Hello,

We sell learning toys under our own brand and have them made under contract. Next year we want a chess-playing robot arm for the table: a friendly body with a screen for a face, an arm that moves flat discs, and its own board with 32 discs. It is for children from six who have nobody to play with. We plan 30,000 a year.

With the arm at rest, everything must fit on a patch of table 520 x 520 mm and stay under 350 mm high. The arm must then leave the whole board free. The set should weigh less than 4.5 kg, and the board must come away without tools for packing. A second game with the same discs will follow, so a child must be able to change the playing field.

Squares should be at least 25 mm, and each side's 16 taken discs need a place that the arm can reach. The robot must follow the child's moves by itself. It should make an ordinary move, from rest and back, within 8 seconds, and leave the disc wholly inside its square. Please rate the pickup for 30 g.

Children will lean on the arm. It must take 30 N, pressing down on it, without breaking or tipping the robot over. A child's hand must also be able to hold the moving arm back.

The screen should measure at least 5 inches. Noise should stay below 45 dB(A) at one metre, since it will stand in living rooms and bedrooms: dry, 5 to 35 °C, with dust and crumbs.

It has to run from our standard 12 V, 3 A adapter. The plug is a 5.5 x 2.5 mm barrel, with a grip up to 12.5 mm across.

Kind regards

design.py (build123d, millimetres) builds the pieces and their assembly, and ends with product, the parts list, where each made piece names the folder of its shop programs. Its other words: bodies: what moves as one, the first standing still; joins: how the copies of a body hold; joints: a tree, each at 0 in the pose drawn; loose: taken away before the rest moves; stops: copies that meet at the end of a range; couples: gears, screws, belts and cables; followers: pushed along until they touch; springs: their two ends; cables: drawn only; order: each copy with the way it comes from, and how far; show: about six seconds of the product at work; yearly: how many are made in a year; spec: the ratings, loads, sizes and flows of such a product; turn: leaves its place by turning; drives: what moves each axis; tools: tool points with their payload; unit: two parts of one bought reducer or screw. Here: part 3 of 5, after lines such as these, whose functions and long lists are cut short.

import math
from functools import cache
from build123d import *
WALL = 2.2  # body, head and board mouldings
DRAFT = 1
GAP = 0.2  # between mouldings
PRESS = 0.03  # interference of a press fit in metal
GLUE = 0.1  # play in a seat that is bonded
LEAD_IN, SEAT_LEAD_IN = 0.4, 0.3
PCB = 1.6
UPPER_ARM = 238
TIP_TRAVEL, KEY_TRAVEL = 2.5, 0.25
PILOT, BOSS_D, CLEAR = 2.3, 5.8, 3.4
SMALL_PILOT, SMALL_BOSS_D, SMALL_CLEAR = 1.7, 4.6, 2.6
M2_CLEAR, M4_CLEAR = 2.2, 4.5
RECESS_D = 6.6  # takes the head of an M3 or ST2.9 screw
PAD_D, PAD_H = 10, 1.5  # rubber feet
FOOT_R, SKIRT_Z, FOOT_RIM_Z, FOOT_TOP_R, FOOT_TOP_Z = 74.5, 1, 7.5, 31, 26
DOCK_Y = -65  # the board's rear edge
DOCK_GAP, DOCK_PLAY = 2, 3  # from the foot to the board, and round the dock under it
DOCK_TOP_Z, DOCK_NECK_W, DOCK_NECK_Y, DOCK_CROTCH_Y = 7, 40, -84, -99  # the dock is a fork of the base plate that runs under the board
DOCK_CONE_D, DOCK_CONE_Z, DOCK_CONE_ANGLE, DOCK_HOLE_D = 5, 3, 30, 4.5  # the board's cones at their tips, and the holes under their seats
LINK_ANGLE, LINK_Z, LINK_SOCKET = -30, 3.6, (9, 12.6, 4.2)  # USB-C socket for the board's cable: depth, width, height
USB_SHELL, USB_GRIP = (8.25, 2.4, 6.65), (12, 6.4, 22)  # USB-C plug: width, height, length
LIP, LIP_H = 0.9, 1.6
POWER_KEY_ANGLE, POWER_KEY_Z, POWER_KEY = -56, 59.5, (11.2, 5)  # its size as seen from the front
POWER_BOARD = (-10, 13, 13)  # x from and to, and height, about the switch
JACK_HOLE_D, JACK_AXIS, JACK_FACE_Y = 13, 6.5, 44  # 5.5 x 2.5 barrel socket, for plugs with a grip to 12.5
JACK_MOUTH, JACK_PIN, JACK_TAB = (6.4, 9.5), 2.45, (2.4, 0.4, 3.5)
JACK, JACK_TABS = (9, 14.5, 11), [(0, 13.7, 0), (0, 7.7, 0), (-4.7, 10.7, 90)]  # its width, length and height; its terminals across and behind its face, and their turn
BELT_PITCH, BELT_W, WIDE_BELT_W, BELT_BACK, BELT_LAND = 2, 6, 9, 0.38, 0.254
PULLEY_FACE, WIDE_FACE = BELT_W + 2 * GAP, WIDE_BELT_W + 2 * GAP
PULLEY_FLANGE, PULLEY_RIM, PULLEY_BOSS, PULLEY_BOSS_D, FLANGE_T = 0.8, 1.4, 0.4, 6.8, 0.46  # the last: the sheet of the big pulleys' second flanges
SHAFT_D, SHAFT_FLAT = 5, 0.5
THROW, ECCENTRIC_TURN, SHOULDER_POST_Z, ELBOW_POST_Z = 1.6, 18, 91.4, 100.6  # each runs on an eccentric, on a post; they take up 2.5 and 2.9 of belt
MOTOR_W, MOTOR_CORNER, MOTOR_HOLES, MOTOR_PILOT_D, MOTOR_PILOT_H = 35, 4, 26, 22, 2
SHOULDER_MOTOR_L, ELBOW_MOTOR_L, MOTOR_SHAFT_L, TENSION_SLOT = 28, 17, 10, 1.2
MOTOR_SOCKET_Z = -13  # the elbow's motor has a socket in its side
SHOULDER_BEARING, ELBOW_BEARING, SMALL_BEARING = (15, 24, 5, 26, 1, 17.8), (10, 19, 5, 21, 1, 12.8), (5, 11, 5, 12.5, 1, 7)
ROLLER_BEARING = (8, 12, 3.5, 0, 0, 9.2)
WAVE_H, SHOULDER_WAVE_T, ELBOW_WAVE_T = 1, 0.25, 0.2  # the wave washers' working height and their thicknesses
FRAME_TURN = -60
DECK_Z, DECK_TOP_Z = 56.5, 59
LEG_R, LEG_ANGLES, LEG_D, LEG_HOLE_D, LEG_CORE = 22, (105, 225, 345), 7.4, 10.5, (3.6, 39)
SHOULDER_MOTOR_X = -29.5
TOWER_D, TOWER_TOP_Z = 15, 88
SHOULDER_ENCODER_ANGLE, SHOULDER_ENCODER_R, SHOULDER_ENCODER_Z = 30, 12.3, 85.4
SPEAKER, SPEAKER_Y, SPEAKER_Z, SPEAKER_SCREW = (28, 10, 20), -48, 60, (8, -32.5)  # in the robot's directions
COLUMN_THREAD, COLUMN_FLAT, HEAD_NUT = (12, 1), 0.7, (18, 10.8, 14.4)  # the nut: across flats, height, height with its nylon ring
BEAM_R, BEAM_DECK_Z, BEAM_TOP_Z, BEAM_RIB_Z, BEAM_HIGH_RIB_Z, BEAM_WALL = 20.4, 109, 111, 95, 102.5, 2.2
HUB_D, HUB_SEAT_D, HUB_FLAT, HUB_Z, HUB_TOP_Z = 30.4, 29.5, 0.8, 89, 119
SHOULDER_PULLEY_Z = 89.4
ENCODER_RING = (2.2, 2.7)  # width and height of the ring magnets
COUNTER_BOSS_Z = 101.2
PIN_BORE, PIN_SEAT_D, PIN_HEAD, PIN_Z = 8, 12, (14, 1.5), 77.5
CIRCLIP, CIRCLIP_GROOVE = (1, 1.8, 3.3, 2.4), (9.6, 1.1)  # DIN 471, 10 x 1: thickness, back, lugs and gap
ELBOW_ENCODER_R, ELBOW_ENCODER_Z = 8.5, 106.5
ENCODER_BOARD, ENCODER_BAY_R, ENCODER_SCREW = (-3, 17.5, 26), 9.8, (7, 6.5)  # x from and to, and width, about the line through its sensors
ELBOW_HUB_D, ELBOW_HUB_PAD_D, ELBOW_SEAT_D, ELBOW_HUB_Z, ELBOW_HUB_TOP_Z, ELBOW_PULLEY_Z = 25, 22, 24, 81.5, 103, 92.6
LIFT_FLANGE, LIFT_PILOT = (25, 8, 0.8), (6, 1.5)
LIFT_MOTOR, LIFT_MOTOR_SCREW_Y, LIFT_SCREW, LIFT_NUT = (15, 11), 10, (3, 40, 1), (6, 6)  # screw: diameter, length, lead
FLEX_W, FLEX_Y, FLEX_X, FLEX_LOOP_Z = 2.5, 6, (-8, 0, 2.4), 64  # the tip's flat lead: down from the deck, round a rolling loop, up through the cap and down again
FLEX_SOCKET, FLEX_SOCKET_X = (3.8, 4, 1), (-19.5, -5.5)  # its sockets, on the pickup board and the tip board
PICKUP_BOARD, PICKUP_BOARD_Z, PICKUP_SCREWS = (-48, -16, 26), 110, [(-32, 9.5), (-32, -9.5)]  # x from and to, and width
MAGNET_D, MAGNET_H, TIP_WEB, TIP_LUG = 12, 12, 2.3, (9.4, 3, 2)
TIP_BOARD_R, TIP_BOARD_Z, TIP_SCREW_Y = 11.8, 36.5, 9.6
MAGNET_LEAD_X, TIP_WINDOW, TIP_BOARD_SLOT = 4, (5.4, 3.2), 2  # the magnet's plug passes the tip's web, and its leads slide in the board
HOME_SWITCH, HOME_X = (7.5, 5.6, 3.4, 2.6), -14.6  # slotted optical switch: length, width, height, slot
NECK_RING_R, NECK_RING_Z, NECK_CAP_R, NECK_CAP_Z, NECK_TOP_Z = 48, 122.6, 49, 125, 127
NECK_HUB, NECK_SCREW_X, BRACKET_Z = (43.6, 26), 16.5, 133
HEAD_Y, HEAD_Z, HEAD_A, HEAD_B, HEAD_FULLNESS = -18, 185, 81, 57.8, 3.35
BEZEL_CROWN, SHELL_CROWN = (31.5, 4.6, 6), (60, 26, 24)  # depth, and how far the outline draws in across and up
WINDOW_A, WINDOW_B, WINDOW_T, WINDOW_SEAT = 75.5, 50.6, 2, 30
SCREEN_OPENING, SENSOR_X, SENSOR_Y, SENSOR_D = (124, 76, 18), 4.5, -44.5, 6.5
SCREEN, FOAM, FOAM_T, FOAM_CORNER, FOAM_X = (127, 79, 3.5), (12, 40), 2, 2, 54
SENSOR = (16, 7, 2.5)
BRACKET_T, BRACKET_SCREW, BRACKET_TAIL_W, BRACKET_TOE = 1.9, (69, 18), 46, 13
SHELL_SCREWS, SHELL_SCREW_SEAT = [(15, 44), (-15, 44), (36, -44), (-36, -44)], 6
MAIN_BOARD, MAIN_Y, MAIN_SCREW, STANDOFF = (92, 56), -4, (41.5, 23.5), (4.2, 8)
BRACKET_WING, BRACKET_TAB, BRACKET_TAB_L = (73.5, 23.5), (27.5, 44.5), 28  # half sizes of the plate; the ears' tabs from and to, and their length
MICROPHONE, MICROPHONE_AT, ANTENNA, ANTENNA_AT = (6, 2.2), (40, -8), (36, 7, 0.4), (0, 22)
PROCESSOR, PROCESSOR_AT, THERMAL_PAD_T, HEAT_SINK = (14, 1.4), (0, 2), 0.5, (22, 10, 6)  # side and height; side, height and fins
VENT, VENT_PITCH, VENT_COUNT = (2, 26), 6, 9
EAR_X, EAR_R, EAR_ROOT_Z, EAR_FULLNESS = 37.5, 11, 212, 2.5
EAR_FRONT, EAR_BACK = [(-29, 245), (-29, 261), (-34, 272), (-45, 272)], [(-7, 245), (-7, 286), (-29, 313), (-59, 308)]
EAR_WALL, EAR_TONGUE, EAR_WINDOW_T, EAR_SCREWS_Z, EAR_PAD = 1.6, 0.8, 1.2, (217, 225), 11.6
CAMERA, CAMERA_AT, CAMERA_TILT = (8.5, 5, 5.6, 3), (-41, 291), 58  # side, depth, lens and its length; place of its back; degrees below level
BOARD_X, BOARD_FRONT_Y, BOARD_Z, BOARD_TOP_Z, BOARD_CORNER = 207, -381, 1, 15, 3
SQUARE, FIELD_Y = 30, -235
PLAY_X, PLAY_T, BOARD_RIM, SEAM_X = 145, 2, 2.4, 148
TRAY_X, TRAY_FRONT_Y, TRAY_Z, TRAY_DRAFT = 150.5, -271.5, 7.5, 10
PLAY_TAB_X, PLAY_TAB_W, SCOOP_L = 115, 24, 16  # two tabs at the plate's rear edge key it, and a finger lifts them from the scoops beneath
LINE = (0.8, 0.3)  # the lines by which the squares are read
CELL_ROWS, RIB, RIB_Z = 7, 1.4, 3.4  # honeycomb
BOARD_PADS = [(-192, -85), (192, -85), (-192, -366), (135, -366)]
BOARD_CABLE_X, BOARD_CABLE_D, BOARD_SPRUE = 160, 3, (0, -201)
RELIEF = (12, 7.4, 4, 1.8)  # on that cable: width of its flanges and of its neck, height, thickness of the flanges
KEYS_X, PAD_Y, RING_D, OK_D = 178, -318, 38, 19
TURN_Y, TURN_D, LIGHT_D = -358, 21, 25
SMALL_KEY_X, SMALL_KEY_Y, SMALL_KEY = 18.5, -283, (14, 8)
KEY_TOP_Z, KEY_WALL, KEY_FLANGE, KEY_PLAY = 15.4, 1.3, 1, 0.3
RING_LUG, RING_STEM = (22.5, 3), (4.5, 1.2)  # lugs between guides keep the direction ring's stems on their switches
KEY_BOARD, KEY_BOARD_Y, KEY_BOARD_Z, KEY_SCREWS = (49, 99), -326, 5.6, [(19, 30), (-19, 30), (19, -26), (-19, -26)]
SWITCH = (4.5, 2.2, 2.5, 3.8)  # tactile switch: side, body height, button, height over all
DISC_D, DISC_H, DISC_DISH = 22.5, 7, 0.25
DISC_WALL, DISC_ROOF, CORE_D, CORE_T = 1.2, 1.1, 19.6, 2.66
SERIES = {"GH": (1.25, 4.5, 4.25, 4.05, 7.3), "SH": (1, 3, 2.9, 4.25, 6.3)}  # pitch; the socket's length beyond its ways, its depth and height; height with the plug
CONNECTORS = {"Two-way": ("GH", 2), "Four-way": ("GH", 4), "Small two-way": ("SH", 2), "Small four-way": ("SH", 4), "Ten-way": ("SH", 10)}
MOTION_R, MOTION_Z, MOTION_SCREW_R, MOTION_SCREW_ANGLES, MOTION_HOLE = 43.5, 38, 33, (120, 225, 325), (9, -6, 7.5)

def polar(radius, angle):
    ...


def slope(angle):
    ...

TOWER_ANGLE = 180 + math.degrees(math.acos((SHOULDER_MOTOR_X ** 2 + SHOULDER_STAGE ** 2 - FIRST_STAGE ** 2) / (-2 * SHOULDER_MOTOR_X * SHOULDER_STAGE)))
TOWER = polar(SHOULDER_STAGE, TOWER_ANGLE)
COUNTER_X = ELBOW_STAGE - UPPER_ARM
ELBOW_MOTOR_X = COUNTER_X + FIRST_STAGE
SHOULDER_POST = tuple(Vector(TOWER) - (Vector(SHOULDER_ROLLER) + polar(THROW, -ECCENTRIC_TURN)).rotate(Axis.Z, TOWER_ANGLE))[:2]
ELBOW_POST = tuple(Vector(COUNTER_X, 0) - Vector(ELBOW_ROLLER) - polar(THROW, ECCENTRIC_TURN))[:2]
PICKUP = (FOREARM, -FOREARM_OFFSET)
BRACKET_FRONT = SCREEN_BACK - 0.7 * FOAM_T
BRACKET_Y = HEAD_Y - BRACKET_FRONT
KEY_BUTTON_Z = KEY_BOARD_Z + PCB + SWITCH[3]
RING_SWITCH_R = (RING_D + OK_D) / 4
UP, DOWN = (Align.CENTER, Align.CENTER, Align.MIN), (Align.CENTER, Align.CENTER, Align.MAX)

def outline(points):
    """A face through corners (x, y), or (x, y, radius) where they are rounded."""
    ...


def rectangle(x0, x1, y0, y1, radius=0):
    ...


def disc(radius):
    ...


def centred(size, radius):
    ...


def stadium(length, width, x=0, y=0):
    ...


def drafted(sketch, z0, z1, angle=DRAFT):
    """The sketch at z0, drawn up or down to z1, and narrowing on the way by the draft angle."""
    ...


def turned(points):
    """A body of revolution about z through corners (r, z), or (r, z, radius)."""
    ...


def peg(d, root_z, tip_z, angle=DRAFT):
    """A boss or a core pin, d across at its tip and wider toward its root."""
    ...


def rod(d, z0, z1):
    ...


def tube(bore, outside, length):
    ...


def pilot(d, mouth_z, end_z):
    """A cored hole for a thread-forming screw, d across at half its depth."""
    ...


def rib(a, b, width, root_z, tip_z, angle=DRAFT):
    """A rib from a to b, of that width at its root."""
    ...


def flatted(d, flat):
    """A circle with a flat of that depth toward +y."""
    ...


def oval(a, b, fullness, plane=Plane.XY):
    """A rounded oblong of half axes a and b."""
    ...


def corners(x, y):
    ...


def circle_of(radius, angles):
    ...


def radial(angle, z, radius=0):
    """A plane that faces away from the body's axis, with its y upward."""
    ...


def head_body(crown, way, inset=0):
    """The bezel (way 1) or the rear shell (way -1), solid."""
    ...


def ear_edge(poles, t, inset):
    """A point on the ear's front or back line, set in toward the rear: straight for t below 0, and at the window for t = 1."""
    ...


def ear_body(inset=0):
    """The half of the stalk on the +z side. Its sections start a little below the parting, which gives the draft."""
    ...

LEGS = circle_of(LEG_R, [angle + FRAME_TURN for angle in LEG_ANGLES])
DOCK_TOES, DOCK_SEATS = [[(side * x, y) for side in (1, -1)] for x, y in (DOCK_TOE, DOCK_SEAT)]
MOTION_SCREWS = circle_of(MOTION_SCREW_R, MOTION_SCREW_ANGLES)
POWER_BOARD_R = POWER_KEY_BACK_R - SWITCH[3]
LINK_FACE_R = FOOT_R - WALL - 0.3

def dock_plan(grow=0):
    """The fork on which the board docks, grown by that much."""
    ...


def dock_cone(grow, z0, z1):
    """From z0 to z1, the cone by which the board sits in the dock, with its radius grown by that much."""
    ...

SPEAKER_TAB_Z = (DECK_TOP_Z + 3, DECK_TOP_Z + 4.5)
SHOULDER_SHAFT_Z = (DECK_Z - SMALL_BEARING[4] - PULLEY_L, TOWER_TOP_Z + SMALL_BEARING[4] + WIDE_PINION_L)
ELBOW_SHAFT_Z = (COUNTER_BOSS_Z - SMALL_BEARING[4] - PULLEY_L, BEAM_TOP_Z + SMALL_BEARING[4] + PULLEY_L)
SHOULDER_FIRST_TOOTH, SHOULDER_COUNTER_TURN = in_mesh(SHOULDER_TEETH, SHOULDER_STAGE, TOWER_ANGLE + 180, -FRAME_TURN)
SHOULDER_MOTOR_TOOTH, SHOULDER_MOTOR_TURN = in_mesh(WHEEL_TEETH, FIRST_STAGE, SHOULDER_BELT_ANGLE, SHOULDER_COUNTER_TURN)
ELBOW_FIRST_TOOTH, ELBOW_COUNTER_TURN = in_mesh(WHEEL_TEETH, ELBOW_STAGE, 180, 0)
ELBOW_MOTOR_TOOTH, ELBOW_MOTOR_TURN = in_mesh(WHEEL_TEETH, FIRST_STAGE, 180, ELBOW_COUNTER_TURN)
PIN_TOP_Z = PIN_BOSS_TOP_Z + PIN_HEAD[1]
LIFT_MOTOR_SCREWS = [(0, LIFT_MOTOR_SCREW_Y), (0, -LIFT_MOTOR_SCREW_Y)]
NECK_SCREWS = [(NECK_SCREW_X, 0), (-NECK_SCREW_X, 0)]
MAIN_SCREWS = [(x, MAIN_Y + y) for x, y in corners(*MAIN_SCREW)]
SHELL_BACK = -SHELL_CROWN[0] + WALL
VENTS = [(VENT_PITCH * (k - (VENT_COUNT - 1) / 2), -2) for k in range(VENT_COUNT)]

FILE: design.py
def make_neck_cap():
    with BuildPart() as cap:
        add(rod(2 * NECK_CAP_R, NECK_CAP_Z, NECK_TOP_Z))
        fillet(cap.edges().group_by(Axis.Z)[-1], 0.8)
        add(drafted(stadium(*NECK_HUB), NECK_TOP_Z, BRACKET_Z))
        add(drafted(stadium(NECK_HUB[0] - 4, NECK_HUB[1] - 4), NECK_CAP_Z, BRACKET_Z), mode=Mode.SUBTRACT)
    return cap.part


def bend_section(radius, thickness, leg):
    """A bend of 90 degrees and its leg: the sheet arrives along +x with its underside on y = 0, and leaves along +y."""
    with BuildSketch() as section:
        with Locations((0, radius + thickness)):
            Circle(radius + thickness)
            Circle(radius, mode=Mode.SUBTRACT)
            Rectangle(radius + thickness, radius + thickness, align=(Align.MIN, Align.MAX), mode=Mode.INTERSECT)
        with Locations((radius, radius + thickness)):
            Rectangle(thickness, leg - radius - thickness, align=(Align.MIN, Align.MIN))
    return section.sketch


# The bracket's plate lies on z = 0, with y upward from the head's middle; its legs point to the rear.
BRACKET_BEND = 2 * BRACKET_T  # from where a bend begins to the outside of its leg
BRACKET_TAB_X = EAR_X + EAR_PAD + BRACKET_T - BRACKET_BEND
BRACKET_TAIL_Y = BRACKET_Z - HEAD_Z + BRACKET_BEND
BRACKET_PLAN = [(BRACKET_TAIL_W / 2, BRACKET_TAIL_Y), (BRACKET_TAIL_W / 2, MAIN_Y - 30, 3), (MAIN_SCREW[0] + 8, MAIN_Y - 30, 3), (MAIN_SCREW[0] + 14, -BRACKET_WING[1], 3),
                (BRACKET_WING[0], -BRACKET_WING[1], 4), (*BRACKET_WING, 4), (BRACKET_TAB_X - 3, BRACKET_WING[1], 1.5), (BRACKET_TAB_X - 3, BRACKET_TAB[0], 1.5),
                (BRACKET_TAB_X, BRACKET_TAB[0]), (BRACKET_TAB_X, BRACKET_TAB[1]), (EAR_X - 8, BRACKET_TAB[1], 3), (EAR_X - 16, BRACKET_TAB[0] + 4, 3)]  # its right half


def make_head_bracket():
    foot, tab_middle = BRACKET_Z - HEAD_Z, sum(BRACKET_TAB) / 2
    with BuildPart() as bracket:
        with BuildSketch():
            add(outline(BRACKET_PLAN + [(-x, *rest) for x, *rest in BRACKET_PLAN[::-1]]))
            with Locations(*corners(*BRACKET_SCREW)):
                Circle(SMALL_CLEAR / 2, mode=Mode.SUBTRACT)
            with Locations(*MAIN_SCREWS):
                Circle(STANDOFF[0] / 2, mode=Mode.SUBTRACT)
        extrude(amount=BRACKET_T)
        with BuildSketch(Plane((0, BRACKET_TAIL_Y, 0), x_dir=(0, -1, 0), z_dir=(-1, 0, 0))):
            add(bend_section(BRACKET_T, BRACKET_T, BRACKET_TOE - BRACKET_Y))
        extrude(amount=BRACKET_TAIL_W / 2, both=True)
        for side in (1, -1):
            with BuildSketch(Plane((side * BRACKET_TAB_X, tab_middle, 0), x_dir=(side, 0, 0), z_dir=(0, -side, 0))):
                add(bend_section(BRACKET_T, BRACKET_T, BRACKET_TAB_L))
            extrude(amount=(BRACKET_TAB[1] - BRACKET_TAB[0]) / 2, both=True)
        with BuildSketch(Plane((0, foot, -BRACKET_Y), x_dir=(-1, 0, 0), z_dir=(0, 1, 0))):
            add(flatted(COLUMN_THREAD[0] + 0.1, COLUMN_FLAT))
            with Locations(*NECK_SCREWS):
                Circle(CLEAR / 2)
        extrude(amount=BRACKET_T, mode=Mode.SUBTRACT)
        with BuildSketch(Plane.YZ):
            with Locations(*[(z - HEAD_Z, BRACKET_FRONT) for z in EAR_SCREWS_Z]):
                Circle(CLEAR / 2)
        extrude(amount=BRACKET_WING[0], both=True, mode=Mode.SUBTRACT)
    return bracket.part


def ear_holes():
    with BuildPart() as holes:
        with Locations(*[Location((side * EAR_X, 0, 0), (-90, 0, 0)) for side in (1, -1)]):
            add(rod(2 * (EAR_R + 0.3), HEAD_B - 9, HEAD_B + 2))
    return holes.part


def bezel_room(inset):
    with BuildPart() as room:
        add(head_body(BEZEL_CROWN, 1, inset))
        split(bisect_by=Plane.XY.offset(WINDOW_SEAT - inset), keep=Keep.BOTTOM)
    return room.part

def make_bezel():
    inner = WINDOW_SEAT - WALL
    with BuildPart() as inside:  # bosses for the bracket and the rear shell, and ribs round the screen
        with Locations(*corners(*BRACKET_SCREW)):
            add(peg(SMALL_BOSS_D, WINDOW_SEAT, BRACKET_FRONT))
        with Locations(*SHELL_SCREWS):
            add(peg(BOSS_D, WINDOW_SEAT, SHELL_SCREW_SEAT, DRAFT / 2))
        for x, y in SHELL_SCREWS:
            add(rib((x, y), (x, math.copysign(HEAD_B, y)), 1.5, WINDOW_SEAT, SHELL_SCREW_SEAT + 3, DRAFT / 2))
        for side in (1, -1):
            x, y = side * (SCREEN[0] / 2 + 0.8), side * (SCREEN[1] / 2 + 0.8)
            add(rib((x, -10), (x, 10), 1.2, inner + 0.5, inner - 2.8))
            for start in (-55, 43):
                add(rib((start, y), (start + 12, y), 1.2, inner + 0.5, inner - 2.8))
        add(bezel_room(WALL / 2), mode=Mode.INTERSECT)
    with BuildPart() as bezel:
        add(head_body(BEZEL_CROWN, 1))
        add(bezel_room(WALL), mode=Mode.SUBTRACT)
        add(inside.part)
        extrude(oval(HEAD_A - WALL + LIP + GAP, HEAD_B - WALL + LIP + GAP, HEAD_FULLNESS), amount=LIP_H + GAP, dir=(0, 0, 1), mode=Mode.SUBTRACT)  # rebate
        extrude(oval(WINDOW_A + 0.15, WINDOW_B + 0.15, HEAD_FULLNESS, Plane.XY.offset(WINDOW_SEAT)), amount=WINDOW_T, dir=(0, 0, 1), mode=Mode.SUBTRACT)
        with BuildSketch(Plane.XY.offset(inner)):
            RectangleRounded(*SCREEN_OPENING)
            with Locations((SENSOR_X, SENSOR_Y), (-SENSOR_X, SENSOR_Y)):
                Circle(SENSOR_D / 2)
        extrude(amount=WALL, mode=Mode.SUBTRACT)
        add(ear_holes(), mode=Mode.SUBTRACT)
        with Locations(*corners(*BRACKET_SCREW)):
            add(pilot(SMALL_PILOT, BRACKET_FRONT, inner + 0.8), mode=Mode.SUBTRACT)
        with Locations(*SHELL_SCREWS):
            add(pilot(PILOT, SHELL_SCREW_SEAT, inner - 1), mode=Mode.SUBTRACT)
    return bezel.part


def shell_wells(grow=0):
    """The wells down which the rear shell's screws go."""
    with BuildPart() as wells:
        with Locations(*SHELL_SCREWS):
            add(peg(RECESS_D + 2 * grow, -SHELL_CROWN[0] - 1, SHELL_SCREW_SEAT - WALL + grow * WALL / 1.6, DRAFT / 2))
    return wells.part


def neck_notch():
    with BuildPart() as notch:
        with Locations(Location((0, 0, 0), (90, 0, 0))):
            half, end = NECK_HUB[0] / 2 + 0.4, HEAD_Y - NECK_HUB[1] / 2 - 0.4
            add(drafted(outline([(half + 1, 5), (-half - 1, 5), (-half, end, 12), (half, end, 12)]), HEAD_B - 8, HEAD_B + 2, 0))
    return notch.part


def make_head_shell():
    with BuildPart() as inside:
        add(shell_wells(1.6))
        for x, y in SHELL_SCREWS:
            add(rib((x, y), (x, math.copysign(HEAD_B, y)), 1.9, -SHELL_CROWN[0], -6, DRAFT / 2))
        with Locations(MICROPHONE_AT):
            add(peg(MICROPHONE[0] + 2.6, SHELL_BACK - 1, SHELL_BACK + MICROPHONE[1]))
        add(head_body(SHELL_CROWN, -1, WALL / 2).fuse(rod(2 * HEAD_A, 0, SHELL_SCREW_SEAT)), mode=Mode.INTERSECT)
    with BuildPart() as shell:
        add(head_body(SHELL_CROWN, -1))
        extrude(oval(HEAD_A - WALL + LIP, HEAD_B - WALL + LIP, HEAD_FULLNESS), amount=LIP_H, dir=(0, 0, 1))
        extrude(oval(HEAD_A - WALL, HEAD_B - WALL, HEAD_FULLNESS), amount=LIP_H, dir=(0, 0, 1), mode=Mode.SUBTRACT)
        add(head_body(SHELL_CROWN, -1, WALL), mode=Mode.SUBTRACT)
        add(inside.part)
        add([shell_wells(), ear_holes(), neck_notch()], mode=Mode.SUBTRACT)
        with Locations(*SHELL_SCREWS):
            add(rod(CLEAR, 0, SHELL_SCREW_SEAT), mode=Mode.SUBTRACT)
        with BuildSketch(Plane.XY.offset(SHELL_BACK)):
            with Locations(*VENTS):
                SlotOverall(VENT[1], VENT[0], rotation=90)
            with Locations(MICROPHONE_AT):
                Circle(0.8)
        extrude(amount=-WALL, mode=Mode.SUBTRACT)
        with Locations(MICROPHONE_AT):
            add(rod(MICROPHONE[0] + 0.1, SHELL_BACK, SHELL_BACK + MICROPHONE[1]), mode=Mode.SUBTRACT)
    return shell.part


def make_face_window():
    with BuildPart() as window:
        extrude(oval(WINDOW_A, WINDOW_B, HEAD_FULLNESS), amount=WINDOW_T, dir=(0, 0, 1))
        with Locations((SENSOR_X, SENSOR_Y), (-SENSOR_X, SENSOR_Y)):
            Cylinder(SENSOR_D / 2, WINDOW_T, align=UP, mode=Mode.SUBTRACT)
    return window.part


def make_screen_foam():
    with BuildPart() as foam:
        add(drafted(centred(FOAM, FOAM_CORNER), 0, FOAM_T, 0))
    return foam.part


def heat_sink_section():
    """Corners (x, z) of the finned profile."""
    side, height, fins = HEAT_SINK
    base, fin = 2, 1.2
    points = [(side / 2, 0), (-side / 2, 0)]
    for k in range(fins):
        x = -side / 2 + k * (side - fin) / (fins - 1)
        points += [(x, base)] * (k > 0) + [(x, height), (x + fin, height)] + [(x + fin, base)] * (k < fins - 1)
    return points


def make_heat_sink():
    with BuildPart() as sink:
        with BuildSketch(Plane.XZ):
            add(outline(heat_sink_section()))
        extrude(amount=HEAT_SINK[0] / 2, both=True)
    return sink.part


EAR_SCREWS = [(HEAD_Y, z) for z in EAR_SCREWS_Z]
CAMERA_PLACE = Location(CAMERA_AT, 180 + CAMERA_TILT)  # its x is the camera's line of sight


@cache
def ear_half():
    side, depth = CAMERA[:2]
    with BuildPart() as inside:  # screw bosses and the camera's cradle
        with Locations(*EAR_SCREWS):
            add(peg(BOSS_D - 0.4, EAR_R, 0))
        with Locations(CAMERA_PLACE):
            add(drafted(rectangle(-1.3, depth + 1.3, -side / 2 - 1.3, side / 2 + 1.3), 3, EAR_R, -DRAFT))
            add(drafted(rectangle(-0.05, depth + 0.05, -side / 2 - 0.05, side / 2 + 0.05), side / 2, 3, 0), mode=Mode.SUBTRACT)
            add(drafted(rectangle(0.6, depth - 0.6, -side / 2 + 0.6, side / 2 - 0.6), side / 2, EAR_R), mode=Mode.SUBTRACT)
        add(ear_body(EAR_WALL / 2), mode=Mode.INTERSECT)
    with BuildPart() as ear:
        add(ear_body())
        with Locations(*EAR_SCREWS):
            add(peg(BOSS_D, EAR_R - 1.2, EAR_PAD))
        add(ear_body(EAR_WALL), mode=Mode.SUBTRACT)
        split(bisect_by=Plane.XY)
        add(inside.part)
        with Locations(*EAR_SCREWS):
            add([pilot(PILOT, 0, EAR_PAD / 2), pilot(PILOT, EAR_PAD, EAR_PAD / 2)], mode=Mode.SUBTRACT)
    return ear.part


def ear_step(outer, inner, past):
    """Two bands along the ear's front and back wall, between those insets, on the parting."""
    bands = []
    for poles, way in ((EAR_FRONT, 1), (EAR_BACK, -1)):
        with BuildSketch() as band:
            with BuildLine():
                stations = [-0.9 - past, -0.6, -0.3] + [k / 10 for k in range(9)] + [0.9 + past]
                sides = [Spline([ear_edge(poles, t, way * inset) for t in stations]) for inset in (outer, inner)]
                for end in (0, 1):
                    Line(sides[0] @ end, sides[1] @ end)
            make_face()
        bands.append(band.sketch.face())
    return bands


def make_ear_right():
    with BuildPart() as ear:
        add(ear_half())
        extrude(ear_step(EAR_WALL - EAR_TONGUE, EAR_WALL - 0.1, 0), amount=EAR_TONGUE, dir=(0, 0, -1))  # tongues for the solvent cement
    return ear.part


def make_ear_left():
    with BuildPart() as ear:
        add(mirror(ear_half(), about=Plane.XY, mode=Mode.PRIVATE))
        extrude(ear_step(EAR_WALL - EAR_TONGUE - GLUE / 2, EAR_WALL + 1, 0.02), amount=EAR_TONGUE + 0.1, dir=(0, 0, -1), mode=Mode.SUBTRACT)
    return ear.part


def make_ear_window():
    a, fullness = math.dist(EAR_FRONT[-1], EAR_BACK[-1]) / 2, EAR_FULLNESS
    with BuildPart() as window:
        loft([oval(a - edge, EAR_R - edge, fullness, Plane.XY.offset(z)) for edge, z in ((0.5, 0), (0.9, EAR_WINDOW_T))], ruled=True)
        extrude(oval(a - EAR_WALL - 0.9, EAR_R - EAR_WALL - 0.5, fullness), amount=0.8, dir=(0, 0, -1))  # spigot
    return window.part


# Game board

BOARD_UNDER_Z = BOARD_TOP_Z - WALL
KEY_FLANGE_Z = BOARD_UNDER_Z - KEY_PLAY  # the keys rest on their switches, clear of the panel
OK_FLANGE_Z, TURN_FLANGE_Z = KEY_FLANGE_Z - KEY_FLANGE - 2 * KEY_TRAVEL, KEY_FLANGE_Z - KEY_FLANGE
PLAY_Z = BOARD_TOP_Z - PLAY_T
PLAY_Y = (BOARD_FRONT_Y + BOARD_RIM, DOCK_Y - BOARD_RIM)
KEY_COVER_SCREWS = [(KEYS_X + x, KEY_BOARD_Y + y) for x, y in KEY_SCREWS]
KEY_HOLES = [(PAD_Y, RING_D + 2 * GAP), (TURN_Y, LIGHT_D + GLUE)]


def board_hollows(grow=0):
    """The playing plate's recess, the two trays, the finger scoops and the insides of the dock's cones, grown by that much."""
    top = BOARD_TOP_Z + 1
    hollows = [drafted(rectangle(-PLAY_X - grow, PLAY_X + grow, PLAY_Y[0] - grow, PLAY_Y[1] + grow, 1 + grow), PLAY_Z - grow, top, -DRAFT)]
    for side in (1, -1):
        lean = (top - BOARD_TOP_Z) * slope(TRAY_DRAFT) + grow
        hollows.append(drafted(rectangle(side * (TRAY_X - lean), side * (BOARD_X - BOARD_RIM + lean), TRAY_FRONT_Y - lean, PLAY_Y[1] + lean, 3 + grow), top, TRAY_Z - grow, TRAY_DRAFT))
        x, half = side * PLAY_TAB_X, PLAY_TAB_W / 2 + GAP + grow
        hollows.append(drafted(rectangle(x - half, x + half, DOCK_Y - SCOOP_L - grow, DOCK_Y + SCOOP_L, 4 + grow), TRAY_Z - grow, top, -DRAFT))
    cone = dock_cone((grow - WALL) / polar(1, DOCK_CONE_ANGLE)[0], DOCK_CONE_Z + WALL - grow, top)
    hollows += [Pos(*place) * cone for place in DOCK_SEATS]
    return hollows


def board_body(inset=0):
    return drafted(rectangle(-BOARD_X + inset, BOARD_X - inset, BOARD_FRONT_Y + inset, DOCK_Y - inset, BOARD_CORNER - inset), BOARD_Z, BOARD_TOP_Z - inset)


def board_notches():
    """In the rear rim, for the dock and the cable."""
    return [drafted(rectangle(x - wide / 2, x + wide / 2, DOCK_Y - WALL - 0.5, DOCK_Y + 1), BOARD_Z, z, 3)
            for x, wide, z in ((0, DOCK_NECK_W + 2 * DOCK_PLAY, DOCK_TOP_Z + 1), (BOARD_CABLE_X, RELIEF[1] + 0.6, BOARD_Z + RELIEF[2]))]


def honeycomb():
    """Ribs under the playing field. They give way to the dock."""
    y0, y1, roof = BOARD_FRONT_Y + WALL, DOCK_Y - WALL, PLAY_Z - WALL
    row = (y1 - y0) / CELL_ROWS
    cell = row / math.cos(math.radians(30))
    with BuildSketch() as cells:
        with Locations(*[((k + (j % 2) / 2) * cell, y0 + j * row) for j in range(CELL_ROWS + 1) for k in range(-3, 3)]):
            RegularPolygon((cell - RIB) / 2, 6, major_radius=False, rotation=30)
        add(rectangle(-2.5 * cell + RIB / 2, 2.5 * cell - RIB / 2, y0 - 5, y1 + 5), mode=Mode.INTERSECT)
    with BuildPart() as ribs:
        add(drafted(rectangle(-2.5 * cell - RIB / 2, 2.5 * cell + RIB / 2, y0 - 1, y1 + 1), roof, RIB_Z))
        add([drafted(face, roof, RIB_Z, -DRAFT) for face in cells.faces()], mode=Mode.SUBTRACT)
        add(drafted(dock_plan(DOCK_PLAY), BOARD_Z, DOCK_TOP_Z + 1, 2 * DRAFT), mode=Mode.SUBTRACT)
        add(board_hollows(WALL / 2)[1:], mode=Mode.SUBTRACT)
    return ribs.part


def make_board_base():
    with BuildPart() as room:
        add(board_body(WALL))
        add(board_hollows(WALL), mode=Mode.SUBTRACT)
    with BuildPart() as base:
        add(board_body())
        fillet(base.edges().group_by(Axis.Z)[-1], 0.6)
        add([*board_hollows(), room.part], mode=Mode.SUBTRACT)
        with Locations((SEAM_X, 0), (-SEAM_X, 0)):
            add(drafted(rectangle(-0.5, 0.5, BOARD_FRONT_Y - 1, DOCK_Y + 1), BOARD_TOP_Z, BOARD_TOP_Z - 0.8, 10), mode=Mode.SUBTRACT)
        with BuildSketch(Plane.XY.offset(BOARD_UNDER_Z)):
            for y, d in KEY_HOLES:
                with Locations((KEYS_X, y)):
                    Circle(d / 2)
            with Locations((KEYS_X + SMALL_KEY_X, SMALL_KEY_Y), (KEYS_X - SMALL_KEY_X, SMALL_KEY_Y)):
                SlotOverall(SMALL_KEY[0] + 2 * GAP, SMALL_KEY[1] + 2 * GAP)
        extrude(amount=WALL, mode=Mode.SUBTRACT)
        guide = (RING_D / 2 + KEY_FLANGE + 2 * GAP, RING_LUG[0] + 0.5)
        with Locations(*[(KEYS_X + x, PAD_Y + y) for x, y in corners((RING_LUG[1] + KEY_WALL) / 2 + GAP, sum(guide) / 2)]):
            add(drafted(centred((KEY_WALL, guide[1] - guide[0]), 0.4), BOARD_UNDER_Z, KEY_BUTTON_Z - 0.5))
        add(honeycomb())
        with Locations(BOARD_SPRUE):  # what is left of the sprue
            add(peg(4.6, PLAY_Z - WALL, BOARD_Z))
        for x, y in BOARD_PADS:
            roof = TRAY_Z - WALL if y > TRAY_FRONT_Y else PLAY_Z - WALL if abs(x) < PLAY_X else BOARD_UNDER_Z
            with Locations((x, y)):
                add(peg(PAD_D, roof, PAD_H))
                add(peg(PAD_D - 3.6, PAD_H, roof), mode=Mode.SUBTRACT)
        with Locations(*KEY_COVER_SCREWS):
            add(peg(SMALL_BOSS_D, BOARD_UNDER_Z, KEY_BOARD_Z + PCB))
            add(pilot(SMALL_PILOT, KEY_BOARD_Z + PCB, BOARD_TOP_Z - 1.1), mode=Mode.SUBTRACT)
        add(board_notches(), mode=Mode.SUBTRACT)
    return base.part


def make_playing_plate():
    with BuildPart() as plate:
        add(drafted(rectangle(-PLAY_X + GAP, PLAY_X - GAP, PLAY_Y[0] + GAP, PLAY_Y[1] - GAP, 1), 0, PLAY_T))
        with Locations((PLAY_TAB_X, 0), (-PLAY_TAB_X, 0)):
            add(drafted(rectangle(-PLAY_TAB_W / 2, PLAY_TAB_W / 2, PLAY_Y[1] - 2, DOCK_Y - GAP, 0.8), 0, PLAY_T))
        with BuildSketch(Plane.XY.offset(PLAY_T)):  # the grid of lines by which the squares are read
            with Locations((0, FIELD_Y)):
                Rectangle(8 * SQUARE + LINE[0], 8 * SQUARE + LINE[0])
                with GridLocations(SQUARE, SQUARE, 8, 8):
                    Rectangle(SQUARE - LINE[0], SQUARE - LINE[0], mode=Mode.SUBTRACT)
        extrude(amount=-LINE[1], mode=Mode.SUBTRACT)
    return plate.part


def key_stem():
    """It stands on a switch's button."""
    return peg(SWITCH[2] - 0.1, KEY_TOP_Z - 1, KEY_BUTTON_Z)


def round_key(d, flange_top):
    r, low = d / 2, flange_top - KEY_FLANGE
    with BuildPart() as key:
        add(turned([(0, KEY_TOP_Z), (r - 0.08, KEY_TOP_Z, 0.6), (r, flange_top), (r + KEY_FLANGE, flange_top), (r + KEY_FLANGE, low), (r - KEY_WALL + 0.1, low),
                    (r - KEY_WALL, KEY_TOP_Z - KEY_WALL), (0, KEY_TOP_Z - KEY_WALL)]))
        add(key_stem())
    return key.part


def make_ok_key():
    return round_key(OK_D, OK_FLANGE_Z)


def make_turn_key():
    return round_key(TURN_D, TURN_FLANGE_Z)


def make_small_key():
    (long, wide), low = SMALL_KEY, KEY_FLANGE_Z - KEY_FLANGE
    with BuildPart() as key:
        add(drafted(stadium(long, wide), KEY_FLANGE_Z, KEY_TOP_Z, 1.5 * DRAFT))
        fillet(key.edges().group_by(Axis.Z)[-1], 0.6)
        add(drafted(stadium(long + 2 * KEY_FLANGE, wide + 2 * KEY_FLANGE), low, KEY_FLANGE_Z, 0))
        add(drafted(stadium(long - 2 * KEY_WALL, wide - 2 * KEY_WALL), low, KEY_TOP_Z - KEY_WALL, 2 * DRAFT), mode=Mode.SUBTRACT)
        add(key_stem())
    return key.part


def make_direction_ring():
    outer, inner, low = RING_D / 2, OK_D / 2 + GAP, KEY_FLANGE_Z - KEY_FLANGE
    with BuildPart() as ring:
        add(turned([(inner + 0.08, KEY_TOP_Z, 0.6), (outer - 0.08, KEY_TOP_Z, 0.6), (outer, KEY_FLANGE_Z), (outer + KEY_FLANGE, KEY_FLANGE_Z), (outer + KEY_FLANGE, low),
                    (outer - KEY_WALL + 0.1, low), (outer - KEY_WALL, KEY_TOP_Z - KEY_WALL), (inner + KEY_WALL, KEY_TOP_Z - KEY_WALL), (inner + KEY_WALL - 0.1, low), (inner, low)]))
        with PolarLocations(RING_SWITCH_R, 4):
            add(drafted(centred(RING_STEM[::-1], 0.4), KEY_TOP_Z - 1, KEY_BUTTON_Z))
        with PolarLocations(0, 2, start_angle=90):
            add(drafted(rectangle(outer, RING_LUG[0], -RING_LUG[1] / 2, RING_LUG[1] / 2, 0.5), low, KEY_FLANGE_Z, 0))
    return ring.part


def make_light_ring():
    outer, inner, low = LIGHT_D / 2, TURN_D / 2 + GAP, BOARD_UNDER_Z - KEY_FLANGE
    with BuildPart() as ring:
        add(turned([(inner + 0.06, BOARD_TOP_Z + 0.1), (outer - 0.04, BOARD_TOP_Z + 0.1), (outer, BOARD_UNDER_Z), (outer + 1.2, BOARD_UNDER_Z), (outer + 1.2, low), (inner, low)]))
    return ring.part


KEY_COVER_Z, KEY_COVER_T, KEY_COVER_SEAT_Z = 1.6, 1.5, 3.8


def make_key_cover():
    with BuildPart() as cover:
        add(drafted(rectangle(-KEY_BOARD[0] / 2 - 1, KEY_BOARD[0] / 2 + 1, -KEY_BOARD[1] / 2 - 1, KEY_BOARD[1] / 2 - 8, 2), KEY_COVER_Z, KEY_COVER_Z + KEY_COVER_T))
        with Locations(*KEY_SCREWS):
            add(peg(7.8, KEY_COVER_Z + 1, KEY_BOARD_Z))
            add([peg(5, KEY_COVER_Z, KEY_COVER_SEAT_Z), rod(SMALL_CLEAR, KEY_COVER_Z, KEY_BOARD_Z)], mode=Mode.SUBTRACT)
    return cover.part


CORE_Z = DISC_H - DISC_DISH - DISC_ROOF - CORE_T


def make_disc_cap():
    r = DISC_D / 2
    with BuildPart() as cap:
        add(turned([(r - DISC_WALL, 0), (r, 0), (r - DISC_H * slope(DRAFT), DISC_H, 0.9), (r - 2, DISC_H), (r - 2.3, DISC_H - DISC_DISH), (0, DISC_H - DISC_DISH), (0, CORE_Z + CORE_T),
                    (r - DISC_WALL - 0.1, CORE_Z + CORE_T)]))
    return cap.part


def make_disc_core():
    with BuildPart() as core:
        Cylinder(CORE_D / 2, CORE_T, align=UP)
    return core.part


def make_disc_base():
    """It is solvent-cemented into the cap over its whole height."""
    r = DISC_D / 2 - DISC_WALL - GLUE / 2
    with BuildPart() as base:
        add(turned([(0, 0), (r, 0), (r - CORE_Z * slope(DRAFT), CORE_Z), (r - 1.6, CORE_Z), (r - 1.7, DISC_WALL), (0, DISC_WALL)]))
        split(bisect_by=Plane((r - GAP, 0, 0), z_dir=(-1, 0, -slope(DRAFT))))  # a flat takes the gate's scar
    return base.part


# Circuit boards, bare, with the underside on z = 0

def circuit_board(plan, holes):
    with BuildPart() as board:
        with BuildSketch():
            add(plan)
            for x, y, d in holes:
                with Locations((x, y)):
                    Circle(d / 2, mode=Mode.SUBTRACT)
        extrude(amount=PCB)
    return board.part


def make_motion_board():
    with BuildPart() as board:
        add(circuit_board(disc(MOTION_R), [(*p, LEG_HOLE_D) for p in LEGS] + [(*p, 3.2) for p in MOTION_SCREWS] + [MOTION_HOLE]))
        with BuildSketch():
            with Locations(*[Location((x, JACK_FACE_Y - back), turn) for x, back, turn in JACK_TABS]):
                SlotOverall(3, 1)
        extrude(amount=PCB, mode=Mode.SUBTRACT)
    return board.part


def make_main_board():
    return circuit_board(centred(MAIN_BOARD, 3), [(*p, 3.2) for p in corners(*MAIN_SCREW)])


def make_encoder_board():
    x0, x1, wide = ENCODER_BOARD
    with BuildSketch() as plan:
        add(rectangle(x0, x1, -wide / 2, wide / 2, 1.5))
        with Locations((-ELBOW_ENCODER_R, 0)):
            Circle(ENCODER_BAY_R, mode=Mode.SUBTRACT)
    return circuit_board(plan.sketch, [(ENCODER_SCREW[0], side * ENCODER_SCREW[1], M2_CLEAR) for side in (1, -1)])


def make_pickup_board():
    x0, x1, wide = PICKUP_BOARD
    return circuit_board(rectangle(x0, x1, -wide / 2, wide / 2, 1.5), [(*p, M2_CLEAR) for p in PICKUP_SCREWS])


def make_tip_board():
    with BuildSketch() as plan:
        Circle(TIP_BOARD_R)
        add(stadium(TIP_BOARD_R + TIP_BOARD_SLOT, TIP_BOARD_SLOT, MAGNET_LEAD_X + TIP_BOARD_R / 2), mode=Mode.SUBTRACT)
    return circuit_board(plan.sketch, [(0, side * TIP_SCREW_Y, 2.4) for side in (1, -1)])


def make_power_key_board():
    return circuit_board(rectangle(*POWER_BOARD[:2], -POWER_BOARD[2] / 2, POWER_BOARD[2] / 2, 0.6), [])


def make_key_board():
    return circuit_board(centred(KEY_BOARD, 2), [(*p, SMALL_CLEAR) for p in KEY_SCREWS])


# Bought parts, by their outsides

def stepper_case(length):
    """NEMA 14: the flange's face lies on z = 0, and the shaft points to +z."""
    with BuildPart() as case:
        for z0, z1, corner in ((0, -5, MOTOR_CORNER - 1), (-5, 6 - length, MOTOR_CORNER), (6 - length, -length, MOTOR_CORNER - 1)):
            with BuildSketch(Plane.XY.offset(z0)) as plan:
                Rectangle(MOTOR_W, MOTOR_W)
                chamfer(plan.vertices(), corner)
            extrude(amount=z1 - z0)
        Cylinder(MOTOR_PILOT_D / 2, MOTOR_PILOT_H, align=UP)
        add(rod(SHAFT_D + 0.1, 3 - length, MOTOR_PILOT_H), mode=Mode.SUBTRACT)
        with Locations(*corners(MOTOR_HOLES / 2, MOTOR_HOLES / 2)):
            Cylinder(1.5, 4.5, align=DOWN, mode=Mode.SUBTRACT)
    return case.part


MOTOR_SOCKET = radial(0, MOTOR_SOCKET_Z, MOTOR_W / 2).location


def make_elbow_motor():
    with BuildPart() as motor:
        add(stepper_case(ELBOW_MOTOR_L))
        with Locations(MOTOR_SOCKET):
            add(harness_socket("Four-way"))
    return motor.part


def stepper_rotor(length):
    with BuildPart() as rotor:
        add([rod(SHAFT_D, 3 - length, MOTOR_PILOT_H), drafted(flatted(SHAFT_D, SHAFT_FLAT), MOTOR_PILOT_H, MOTOR_SHAFT_L, 0)])
    return rotor.part


def outer_ring(bearing):
    """With its shields. The flange, if it has one, stands on z = 0."""
    _, outside, width, flange, flange_w, land = bearing
    shield, rim = land / 2 + 0.05, outside / 2 - 1
    foot = [(flange / 2, 0), (flange / 2, flange_w), (outside / 2, flange_w)] if flange else [(outside / 2 - 0.2, 0), (outside / 2, 0.2)]
    return turned([(rim, 0), *foot, (outside / 2, width - 0.2), (outside / 2 - 0.2, width), (rim, width), (rim, width - 0.3),
                   (shield, width - 0.3), (shield, width - 1), (rim, width - 1), (rim, 1), (shield, 1), (shield, 0.3), (rim, 0.3)])


def inner_ring(bearing):
    bore, outside, width, _, _, land = bearing
    row = outside / 2 - 1.05
    return turned([(bore / 2 + 0.2, 0), (land / 2, 0), (land / 2, 1.01), (row, 1.01), (row, width - 1.01), (land / 2, width - 1.01), (land / 2, width), (bore / 2 + 0.2, width),
                   (bore / 2, width - 0.2), (bore / 2, 0.2)])


def wave_washer(bearing, thickness):
    """Three waves, at the working height, on the bearing's inner ring."""
    wave = (WAVE_H - thickness) / 2
    rims = [Edge.make_spline([(*polar(d / 2, a), wave + wave * math.cos(math.radians(3 * a))) for a in range(0, 360, 10)], periodic=True) for d in (bearing[0] + 0.2, bearing[5])]
    with BuildPart() as washer:
        extrude(Face.make_surface_from_curves(*rims), amount=thickness, dir=(0, 0, 1))
    return washer.part


def make_head_nut():
    flats, height, over_all = HEAD_NUT
    with BuildPart() as nut:
        with BuildSketch():
            RegularPolygon(flats / 2, 6, major_radius=False)
        extrude(amount=height)
        add(turned([(0, 0), (flats / 2, 0), (0.58 * flats, 1), (0.58 * flats, height - 1), (flats / 2, height), (0, height)]), mode=Mode.INTERSECT)
        add(turned([(0, height), (0.47 * flats, height), (0.47 * flats, over_all, 1.2), (0, over_all)]))
        add(rod(COLUMN_THREAD[0], 0, over_all), mode=Mode.SUBTRACT)
    return nut.part


def make_circlip():
    (thickness, back, lug, gap), inner = CIRCLIP, CIRCLIP_GROOVE[0] / 2
    with BuildPart() as circlip:
        with BuildSketch():
            with Locations((0, 0.2 * back)):
                Circle(inner + 0.8 * back)
            Rectangle(gap + 6, inner + lug, align=(Align.CENTER, Align.MAX))
            Circle(inner + lug, mode=Mode.INTERSECT)
            Circle(inner, mode=Mode.SUBTRACT)
            Rectangle(gap, inner + lug + 1, align=(Align.CENTER, Align.MAX), mode=Mode.SUBTRACT)
            with Locations(*circle_of(inner + lug - 1.5, (-114, -66))):
                Circle(0.75, mode=Mode.SUBTRACT)
        extrude(amount=thickness)
    return circlip.part


def make_cable_liner():
    """Its flared end lies in the lead-in of the elbow pin's bore."""
    outside, bore, flare = (PIN_BORE + PRESS) / 2, PIN_BORE / 2 - 0.4, PIN_TOP_Z - LEAD_IN
    return turned([(bore, PIN_Z), (outside, PIN_Z), (outside, flare), (outside + LEAD_IN, PIN_TOP_Z), (bore + LEAD_IN, PIN_TOP_Z), (bore, flare)])


def make_cable_relief():
    """Moulded on the board's cable. Its neck sits in the notch of the board's rim, whose outside lies on y = 0."""
    wide, neck, high, flange = RELIEF
    with BuildPart() as relief:
        for width, y0, y1 in ((wide, 0.1, 0.1 + flange), (neck, -WALL - 0.2, 0.1), (wide, -WALL - 0.2 - flange, -WALL - 0.2)):
            add(drafted(rectangle(-width / 2, width / 2, y0, y1), 0, high, 0))
        with Locations(radial(90, high / 2).location):
            add(rod(BOARD_CABLE_D, -2 * wide, wide), mode=Mode.SUBTRACT)
    return relief.part


def grommet(size):
    """It sits in a panel whose top lies on z = 0."""
    (hole, bore, flange), (lip, panel) = [d / 2 for d in size[:3]], size[3:]
    rim, mouth_r, under = 0.4 * lip, 0.2 * lip, -panel - lip
    return turned([(bore, under, mouth_r), (flange, under, rim), (flange, -panel, rim), (hole, -panel), (hole, 0), (flange, 0, rim), (flange, lip, rim), (bore, lip, mouth_r)])


def encoder_ring(seat):
    return tube(seat + 0.05, seat + 2 * ENCODER_RING[0], ENCODER_RING[1])


def make_lift_motor():
    """The flange stands on z = 0, and the screw points down."""
    with BuildPart() as motor:
        add([drafted(stadium(*LIFT_FLANGE[:2]), 0, LIFT_FLANGE[2], 0).rotate(Axis.Z, 90), rod(LIFT_MOTOR[0], 0, LIFT_MOTOR[1]), rod(LIFT_PILOT[0], -LIFT_PILOT[1], 0)])
        add(rod(LIFT_SCREW[0] + 0.1, -LIFT_PILOT[1], LIFT_MOTOR[1] - 2), mode=Mode.SUBTRACT)
        with Locations(*LIFT_MOTOR_SCREWS):
            add(rod(M2_CLEAR, 0, LIFT_FLANGE[2]), mode=Mode.SUBTRACT)
    return motor.part


def make_lift_screw():
    with BuildPart() as lead_screw:
        add(rod(LIFT_SCREW[0], -LIFT_SCREW[1], LIFT_MOTOR[1] - 2))
        chamfer(lead_screw.edges().group_by(Axis.Z)[0], 0.4)
    return lead_screw.part


def make_electromagnet():
    with BuildPart() as magnet:
        Cylinder(MAGNET_D / 2, MAGNET_H, align=UP)
        add([tube(5, MAGNET_D - 2, 0.2), rod(3, MAGNET_H - 5.5, MAGNET_H)], mode=Mode.SUBTRACT)
    return magnet.part


def make_home_switch():
    """Its slot opens toward +x."""
    length, width, height, slot = HOME_SWITCH
    with BuildPart() as switch:
        add(drafted(rectangle(-length / 2 - 1, length / 2 - 0.5, -width / 2, width / 2), 0, height, 0))
        add(drafted(rectangle(0.2, length, -slot / 2, slot / 2), 0, height, 0), mode=Mode.SUBTRACT)
    return switch.part


def switch_case(size):
    side, height, button, _ = size
    with BuildPart() as body:
        Box(side, side, height, align=UP)
        with GridLocations(side + 1, 3, 2, 2):
            Box(1.6, 0.7, 0.3, align=UP)
        add(rod(button + 0.1, 0.8, height), mode=Mode.SUBTRACT)
    return body.part


def switch_plunger(size, travel):
    return rod(size[2], 0.8 + travel, size[3])


def make_speaker():
    """A closed box that sounds toward -y, with a fixing tab behind. In the robot's directions."""
    wide, deep, high = SPEAKER
    with BuildPart() as speaker:
        add(drafted(rectangle(-wide / 2, wide / 2, SPEAKER_Y, SPEAKER_Y + deep, 1), SPEAKER_Z - high / 2, SPEAKER_Z + high / 2, 0))
        add(drafted(rectangle(-wide / 2 + 2, wide / 2 - 2, SPEAKER_Y + 2, SPEAKER_SCREW[1] + 3.5, 3), SPEAKER_TAB_Z[0], SPEAKER_TAB_Z[1], 0))
        with Locations(radial(-90, SPEAKER_Z).location):
            add(drafted(stadium(wide - 4, high - 5), -SPEAKER_Y, -SPEAKER_Y - 1.5, 40), mode=Mode.SUBTRACT)
        with Locations((SPEAKER_SCREW[0], SPEAKER_SCREW[1]), (-SPEAKER_SCREW[0], SPEAKER_SCREW[1])):
            add(rod(CLEAR, *SPEAKER_TAB_Z), mode=Mode.SUBTRACT)
    return speaker.part


def make_power_socket():
    """5.5 x 2.5 barrel socket. It stands on z = 0 with its rear terminal at the origin, and the plug enters from -y."""
    (wide, long, high), (_, face, _), _, (side, behind, _) = JACK, *JACK_TABS
    with BuildPart() as socket:
        add([drafted(rectangle(-wide / 2, wide / 2, -face, long - face), 0, JACK_AXIS, 0), drafted(rectangle(-wide / 2, wide / 2, -face, 3.5 - face), 0, high, 0)])
        with Locations(radial(-90, JACK_AXIS, face).location):
            add(rod(1.8 * (high - JACK_AXIS), -long, 0))
            add(rod(JACK_MOUTH[0], -JACK_MOUTH[1], 0), mode=Mode.SUBTRACT)
        with Locations((-side, behind - face)):
            Box(2 * JACK_TAB[1], JACK_TAB[0], 2 * JACK_TAB[2], mode=Mode.SUBTRACT)
    return socket.part


def make_power_socket_contacts():
    (wide, thick, long), face = JACK_TAB, JACK_TABS[0][1]
    with BuildPart() as contacts:
        with Locations(radial(-90, JACK_AXIS, face).location):
            add(turned([(0, -JACK_MOUTH[1]), (JACK_PIN / 2, -JACK_MOUTH[1]), (JACK_PIN / 2, -1, 0.3 * JACK_PIN), (0, -1)]))
        for x, behind, turn in JACK_TABS:
            with Locations(Location((-x, behind - face, -long), turn)):
                Box(wide, thick, 2 * long if turn else long, align=UP)
    return contacts.part


def make_link_socket():
    """USB-C socket, potted, with leads. Its z points out of the foot, and its mouth lies on z = 0."""
    depth, width, height = LINK_SOCKET
    nose = FOOT_R - LINK_FACE_R
    with BuildPart() as socket:
        add([drafted(centred((width, height), 0), -nose - depth, -nose, 0), drafted(stadium(USB_SHELL[0] + 0.7, USB_SHELL[1] + 0.7), -nose, 0, 0)])
        add(drafted(stadium(*USB_SHELL[:2]), GAP - USB_SHELL[2], 0, 0), mode=Mode.SUBTRACT)
    return socket.part


def make_link_plug():
    """USB-C plug, moulded on the board's cable. Its grip's front lies on z = 0."""
    wide, high, long = USB_GRIP
    with BuildPart() as plug:
        add([drafted(stadium(*USB_SHELL[:2]), -USB_SHELL[2], 0, 0), drafted(centred((wide, high), 2), 0, long - 9, 0), peg(BOARD_CABLE_D + 0.8, long - 9, long, 5)])
    return plug.part


def plug_plan(kind):
    """The nose of a JST housing, with the rib that keys it."""
    series, ways = CONNECTORS[kind]
    pitch, _, depth, _, _ = SERIES[series]
    half, key, (back, front, top) = (ways + 1) * pitch / 2, 0.7 * pitch, [share * depth for share in (-0.28, 0.24, 0.38)]
    return outline([(half, back), (half, front), (key, front), (key, top), (-key, top), (-key, front), (-half, front), (-half, back)])

def harness_socket(kind):
    series, ways = CONNECTORS[kind]
    pitch, ends, depth, height, _ = SERIES[series]
    with BuildPart() as socket:
        Box((ways - 1) * pitch + ends, depth, height, align=UP)
        add(drafted(plug_plan(kind), 1.2, height, 0), mode=Mode.SUBTRACT)
    return socket.part


def harness_plug(kind):
    series, ways = CONNECTORS[kind]
    pitch, _, depth, height, top = SERIES[series]
    with BuildPart() as plug:
        add([drafted(plug_plan(kind), 1.2, height, 0), drafted(centred(((ways + 1) * pitch, depth - GAP), 0), height, top, 0)])
    return plug.part


def make_flex_socket():
    """The flat lead goes in from +x, and the latch behind is flipped down."""
    long, wide, high = FLEX_SOCKET
    with BuildPart() as socket:
        Box(long, wide, high, align=UP)
        with Locations((long / 2, 0, high / 2)):
            Box(long, FLEX_W + GLUE, 0.3, mode=Mode.SUBTRACT)
    return socket.part


def block(width, depth, height):
    with BuildPart() as solid:
        Box(width, depth, height, align=UP)
    return solid.part


def make_camera():
    """It looks along +x."""
    side, depth, lens, lens_l = CAMERA
    with BuildPart() as camera:
        with Locations(Plane.YZ.location):
            Box(side, side, depth, align=UP)
            add(rod(lens, depth, depth + lens_l))
    return camera.part


def make_proximity_sensor():
    """Its face lies on z = 0; sender and receiver look through the bezel and the window."""
    with BuildPart() as sensor:
        Box(*SENSOR, align=DOWN)
        with Locations((SENSOR_X, 0), (-SENSOR_X, 0)):
            Cylinder(SENSOR_D / 2 - 0.1, WALL + WINDOW_T - 0.2, align=UP)
    return sensor.part


def rubber_foot(d, height):
    return turned([(0, 0), (d / 2, 0), (0.42 * d, -height), (0, -height)])


def dowel_pin(d, length):
    with BuildPart() as pin:
        Cylinder(d / 2, length, align=UP)
        chamfer(pin.edges().filter_by(GeomType.CIRCLE), d / 10)
    return pin.part


def pan_screw(d, length, head, height, point):
    """Cross recess pan head; the origin is under the head. A tapping screw has a long point."""
    tip = 0.1 * d if point > d / 2 else d / 2 - point
    with BuildPart() as screw:
        add(turned([(0, -length), (tip, -length), (d / 2, point - length), (d / 2, 0), (head / 2, 0), (head / 2, height, 0.5 * height), (0, height)]))
        with Locations(*[Location((0, 0, height), (0, 0, turn)) for turn in (0, 90)]):
            Box(0.5 * head, 0.2 * d, 0.6 * height, align=DOWN, mode=Mode.SUBTRACT)
    return screw.part


def tapping_screw(d, length):
    return pan_screw(d, length, *{2.2: (4.2, 1.83, 1.76), 2.9: (5.5, 2.41, 2.32)}[d])


def m2_screw(length):
    return pan_screw(2, length, 4, 1.6, 0.24)


def button_screw(d, length):
    """ISO 7380; the origin is under the head."""
    head, height, key = 1.9 * d, 0.55 * d, {3: 2, 4: 2.5}[d]
    with BuildPart() as screw:
        with BuildSketch(Plane.XZ):
            with BuildLine():
                Polyline((0.4 * d, height), (0, height), (0, -length), (0.38 * d, -length), (d / 2, 0.12 * d - length), (d / 2, 0), (head / 2, 0), (head / 2, 0.15 * height))
                RadiusArc((head / 2, 0.15 * height), (0.4 * d, height), -d)
            make_face()
        revolve(axis=Axis.Z)
        with BuildSketch(Plane.XY.offset(height)):
            RegularPolygon(key / 2, 6, major_radius=False)
        extrude(amount=-0.6 * height, mode=Mode.SUBTRACT)
    return screw.part


# Where the units stand

FLIP = Rot(0, 180, 0)
FRAME = Rot(0, 0, FRAME_TURN)
ELBOW = Pos(-UPPER_ARM, 0, 0)
PICKUP_AXIS = (PICKUP[0] - UPPER_ARM, PICKUP[1])
LIFT = Pos(*PICKUP_AXIS)
HEAD = Location((0, HEAD_Y, HEAD_Z), (90, 0, 0))
BRACKET = Plane((0, BRACKET_Y, HEAD_Z), x_dir=(-1, 0, 0), z_dir=(0, 1, 0)).location
MAIN_TOP = BRACKET * Pos(0, MAIN_Y, STANDOFF[1] + PCB)
MOTION_TOP = Pos(0, 0, MOTION_Z + PCB)
PICKUP_TOP = LIFT * Pos(0, 0, PICKUP_BOARD_Z + PCB)
TIP_TOP = LIFT * Pos(0, 0, TIP_BOARD_Z + PCB)
POWER_SOCKET = MOTION_TOP * Location((0, JACK_FACE_Y - JACK_TABS[0][1]), 180)
EARS = [Plane((side * EAR_X, 0, 0), x_dir=(0, 1, 0), z_dir=(1, 0, 0)).location for side in (-1, 1)]
POWER_PANEL = radial(POWER_KEY_ANGLE, POWER_KEY_Z, POWER_BOARD_R).location
LINK = radial(LINK_ANGLE, LINK_Z, FOOT_R).location
SHOULDER_ENCODER = FRAME * Rot(0, 0, SHOULDER_ENCODER_ANGLE) * Pos(SHOULDER_ENCODER_R, 0, SHOULDER_ENCODER_Z)
ELBOW_ENCODER = ELBOW * Pos(ELBOW_ENCODER_R, 0, ELBOW_ENCODER_Z) * Rot(180, 0, 0)
SHOULDER_MOTOR = FRAME * Pos(SHOULDER_MOTOR_X, 0, DECK_TOP_Z)
SHOULDER_ROTOR = SHOULDER_MOTOR * Rot(0, 0, SHOULDER_MOTOR_TURN) * FLIP
SHOULDER_COUNTER = FRAME * Pos(*TOWER) * Rot(0, 0, SHOULDER_COUNTER_TURN)
ELBOW_MOTOR = Pos(ELBOW_MOTOR_X, 0, BEAM_DECK_Z)
ELBOW_ROTOR = ELBOW_MOTOR * Rot(0, 0, ELBOW_MOTOR_TURN)
ELBOW_COUNTER = Pos(COUNTER_X, 0, 0) * Rot(0, 0, ELBOW_COUNTER_TURN)


def up(z, *xy):
    return Pos(*(xy or (0, 0)), z)


def down(z, *xy):
    return up(z, *xy) * FLIP


def pair(bearing, z0, z1):
    """Two flanged bearings, from below and above into a bore that runs from z0 to z1."""
    return [up(z0 - bearing[4]), down(z1 + bearing[4])]


def belt_place(pinion, heading, width=BELT_W):
    """A belt lies on its pinion's teeth, and runs toward that heading."""
    x, y, z = (pinion * Pos(0, 0, PULLEY_FLANGE + GAP + width / 2)).position
    return Location((x, y, z - width / 2), heading)


def seated(board, socket, laid=Pos()):
    """The place and the kind of a socket that stands on a board's top, or is laid otherwise."""
    x, y, turn, kind = socket
    return board * Location((x, y), turn) * laid, kind


FLANGES = PULLEY_FACE + 2 * PULLEY_FLANGE  # over a pinion's flange and that of its wheel, which lie on opposite sides of their belt
PINIONS = [SHOULDER_ROTOR * up(DECK_TOP_Z - SHOULDER_SHAFT_Z[0] - FLANGES), ELBOW_ROTOR * up(ELBOW_SHAFT_Z[1] - FLANGES - BEAM_DECK_Z), ELBOW_COUNTER * up(ELBOW_SHAFT_Z[0])]
WIDE_PINION = SHOULDER_COUNTER * up(SHOULDER_PULLEY_Z)
WHEELS = [SHOULDER_COUNTER * up(SHOULDER_SHAFT_Z[0]), ELBOW_COUNTER * down(ELBOW_SHAFT_Z[1])]
ELBOW_FLANGE_Z = ELBOW_PULLEY_Z + PULLEY_FLANGE + PULLEY_FACE
SMALL_BEARINGS = [SHOULDER_COUNTER * place for place in pair(SMALL_BEARING, DECK_Z, TOWER_TOP_Z)] + [ELBOW_COUNTER * place for place in pair(SMALL_BEARING, COUNTER_BOSS_Z, BEAM_TOP_Z)]
ECCENTRICS = [FRAME * Location((*SHOULDER_POST, SHOULDER_POST_Z), TOWER_ANGLE + 180 - ECCENTRIC_TURN) * Pos(-THROW, 0),
              Location((*ELBOW_POST, ELBOW_POST_Z), ECCENTRIC_TURN) * FLIP * Pos(-THROW, 0)]
ROLLERS = [place * up(play + k * ROLLER_BEARING[2]) for place, play in zip(ECCENTRICS, (0, 0.1)) for k in (0, 1)]
SHOULDER_BEARINGS = pair(SHOULDER_BEARING, HUB_Z, HUB_TOP_Z)
ELBOW_BEARINGS = [ELBOW * place for place in pair(ELBOW_BEARING, ELBOW_HUB_Z, ELBOW_HUB_TOP_Z)]
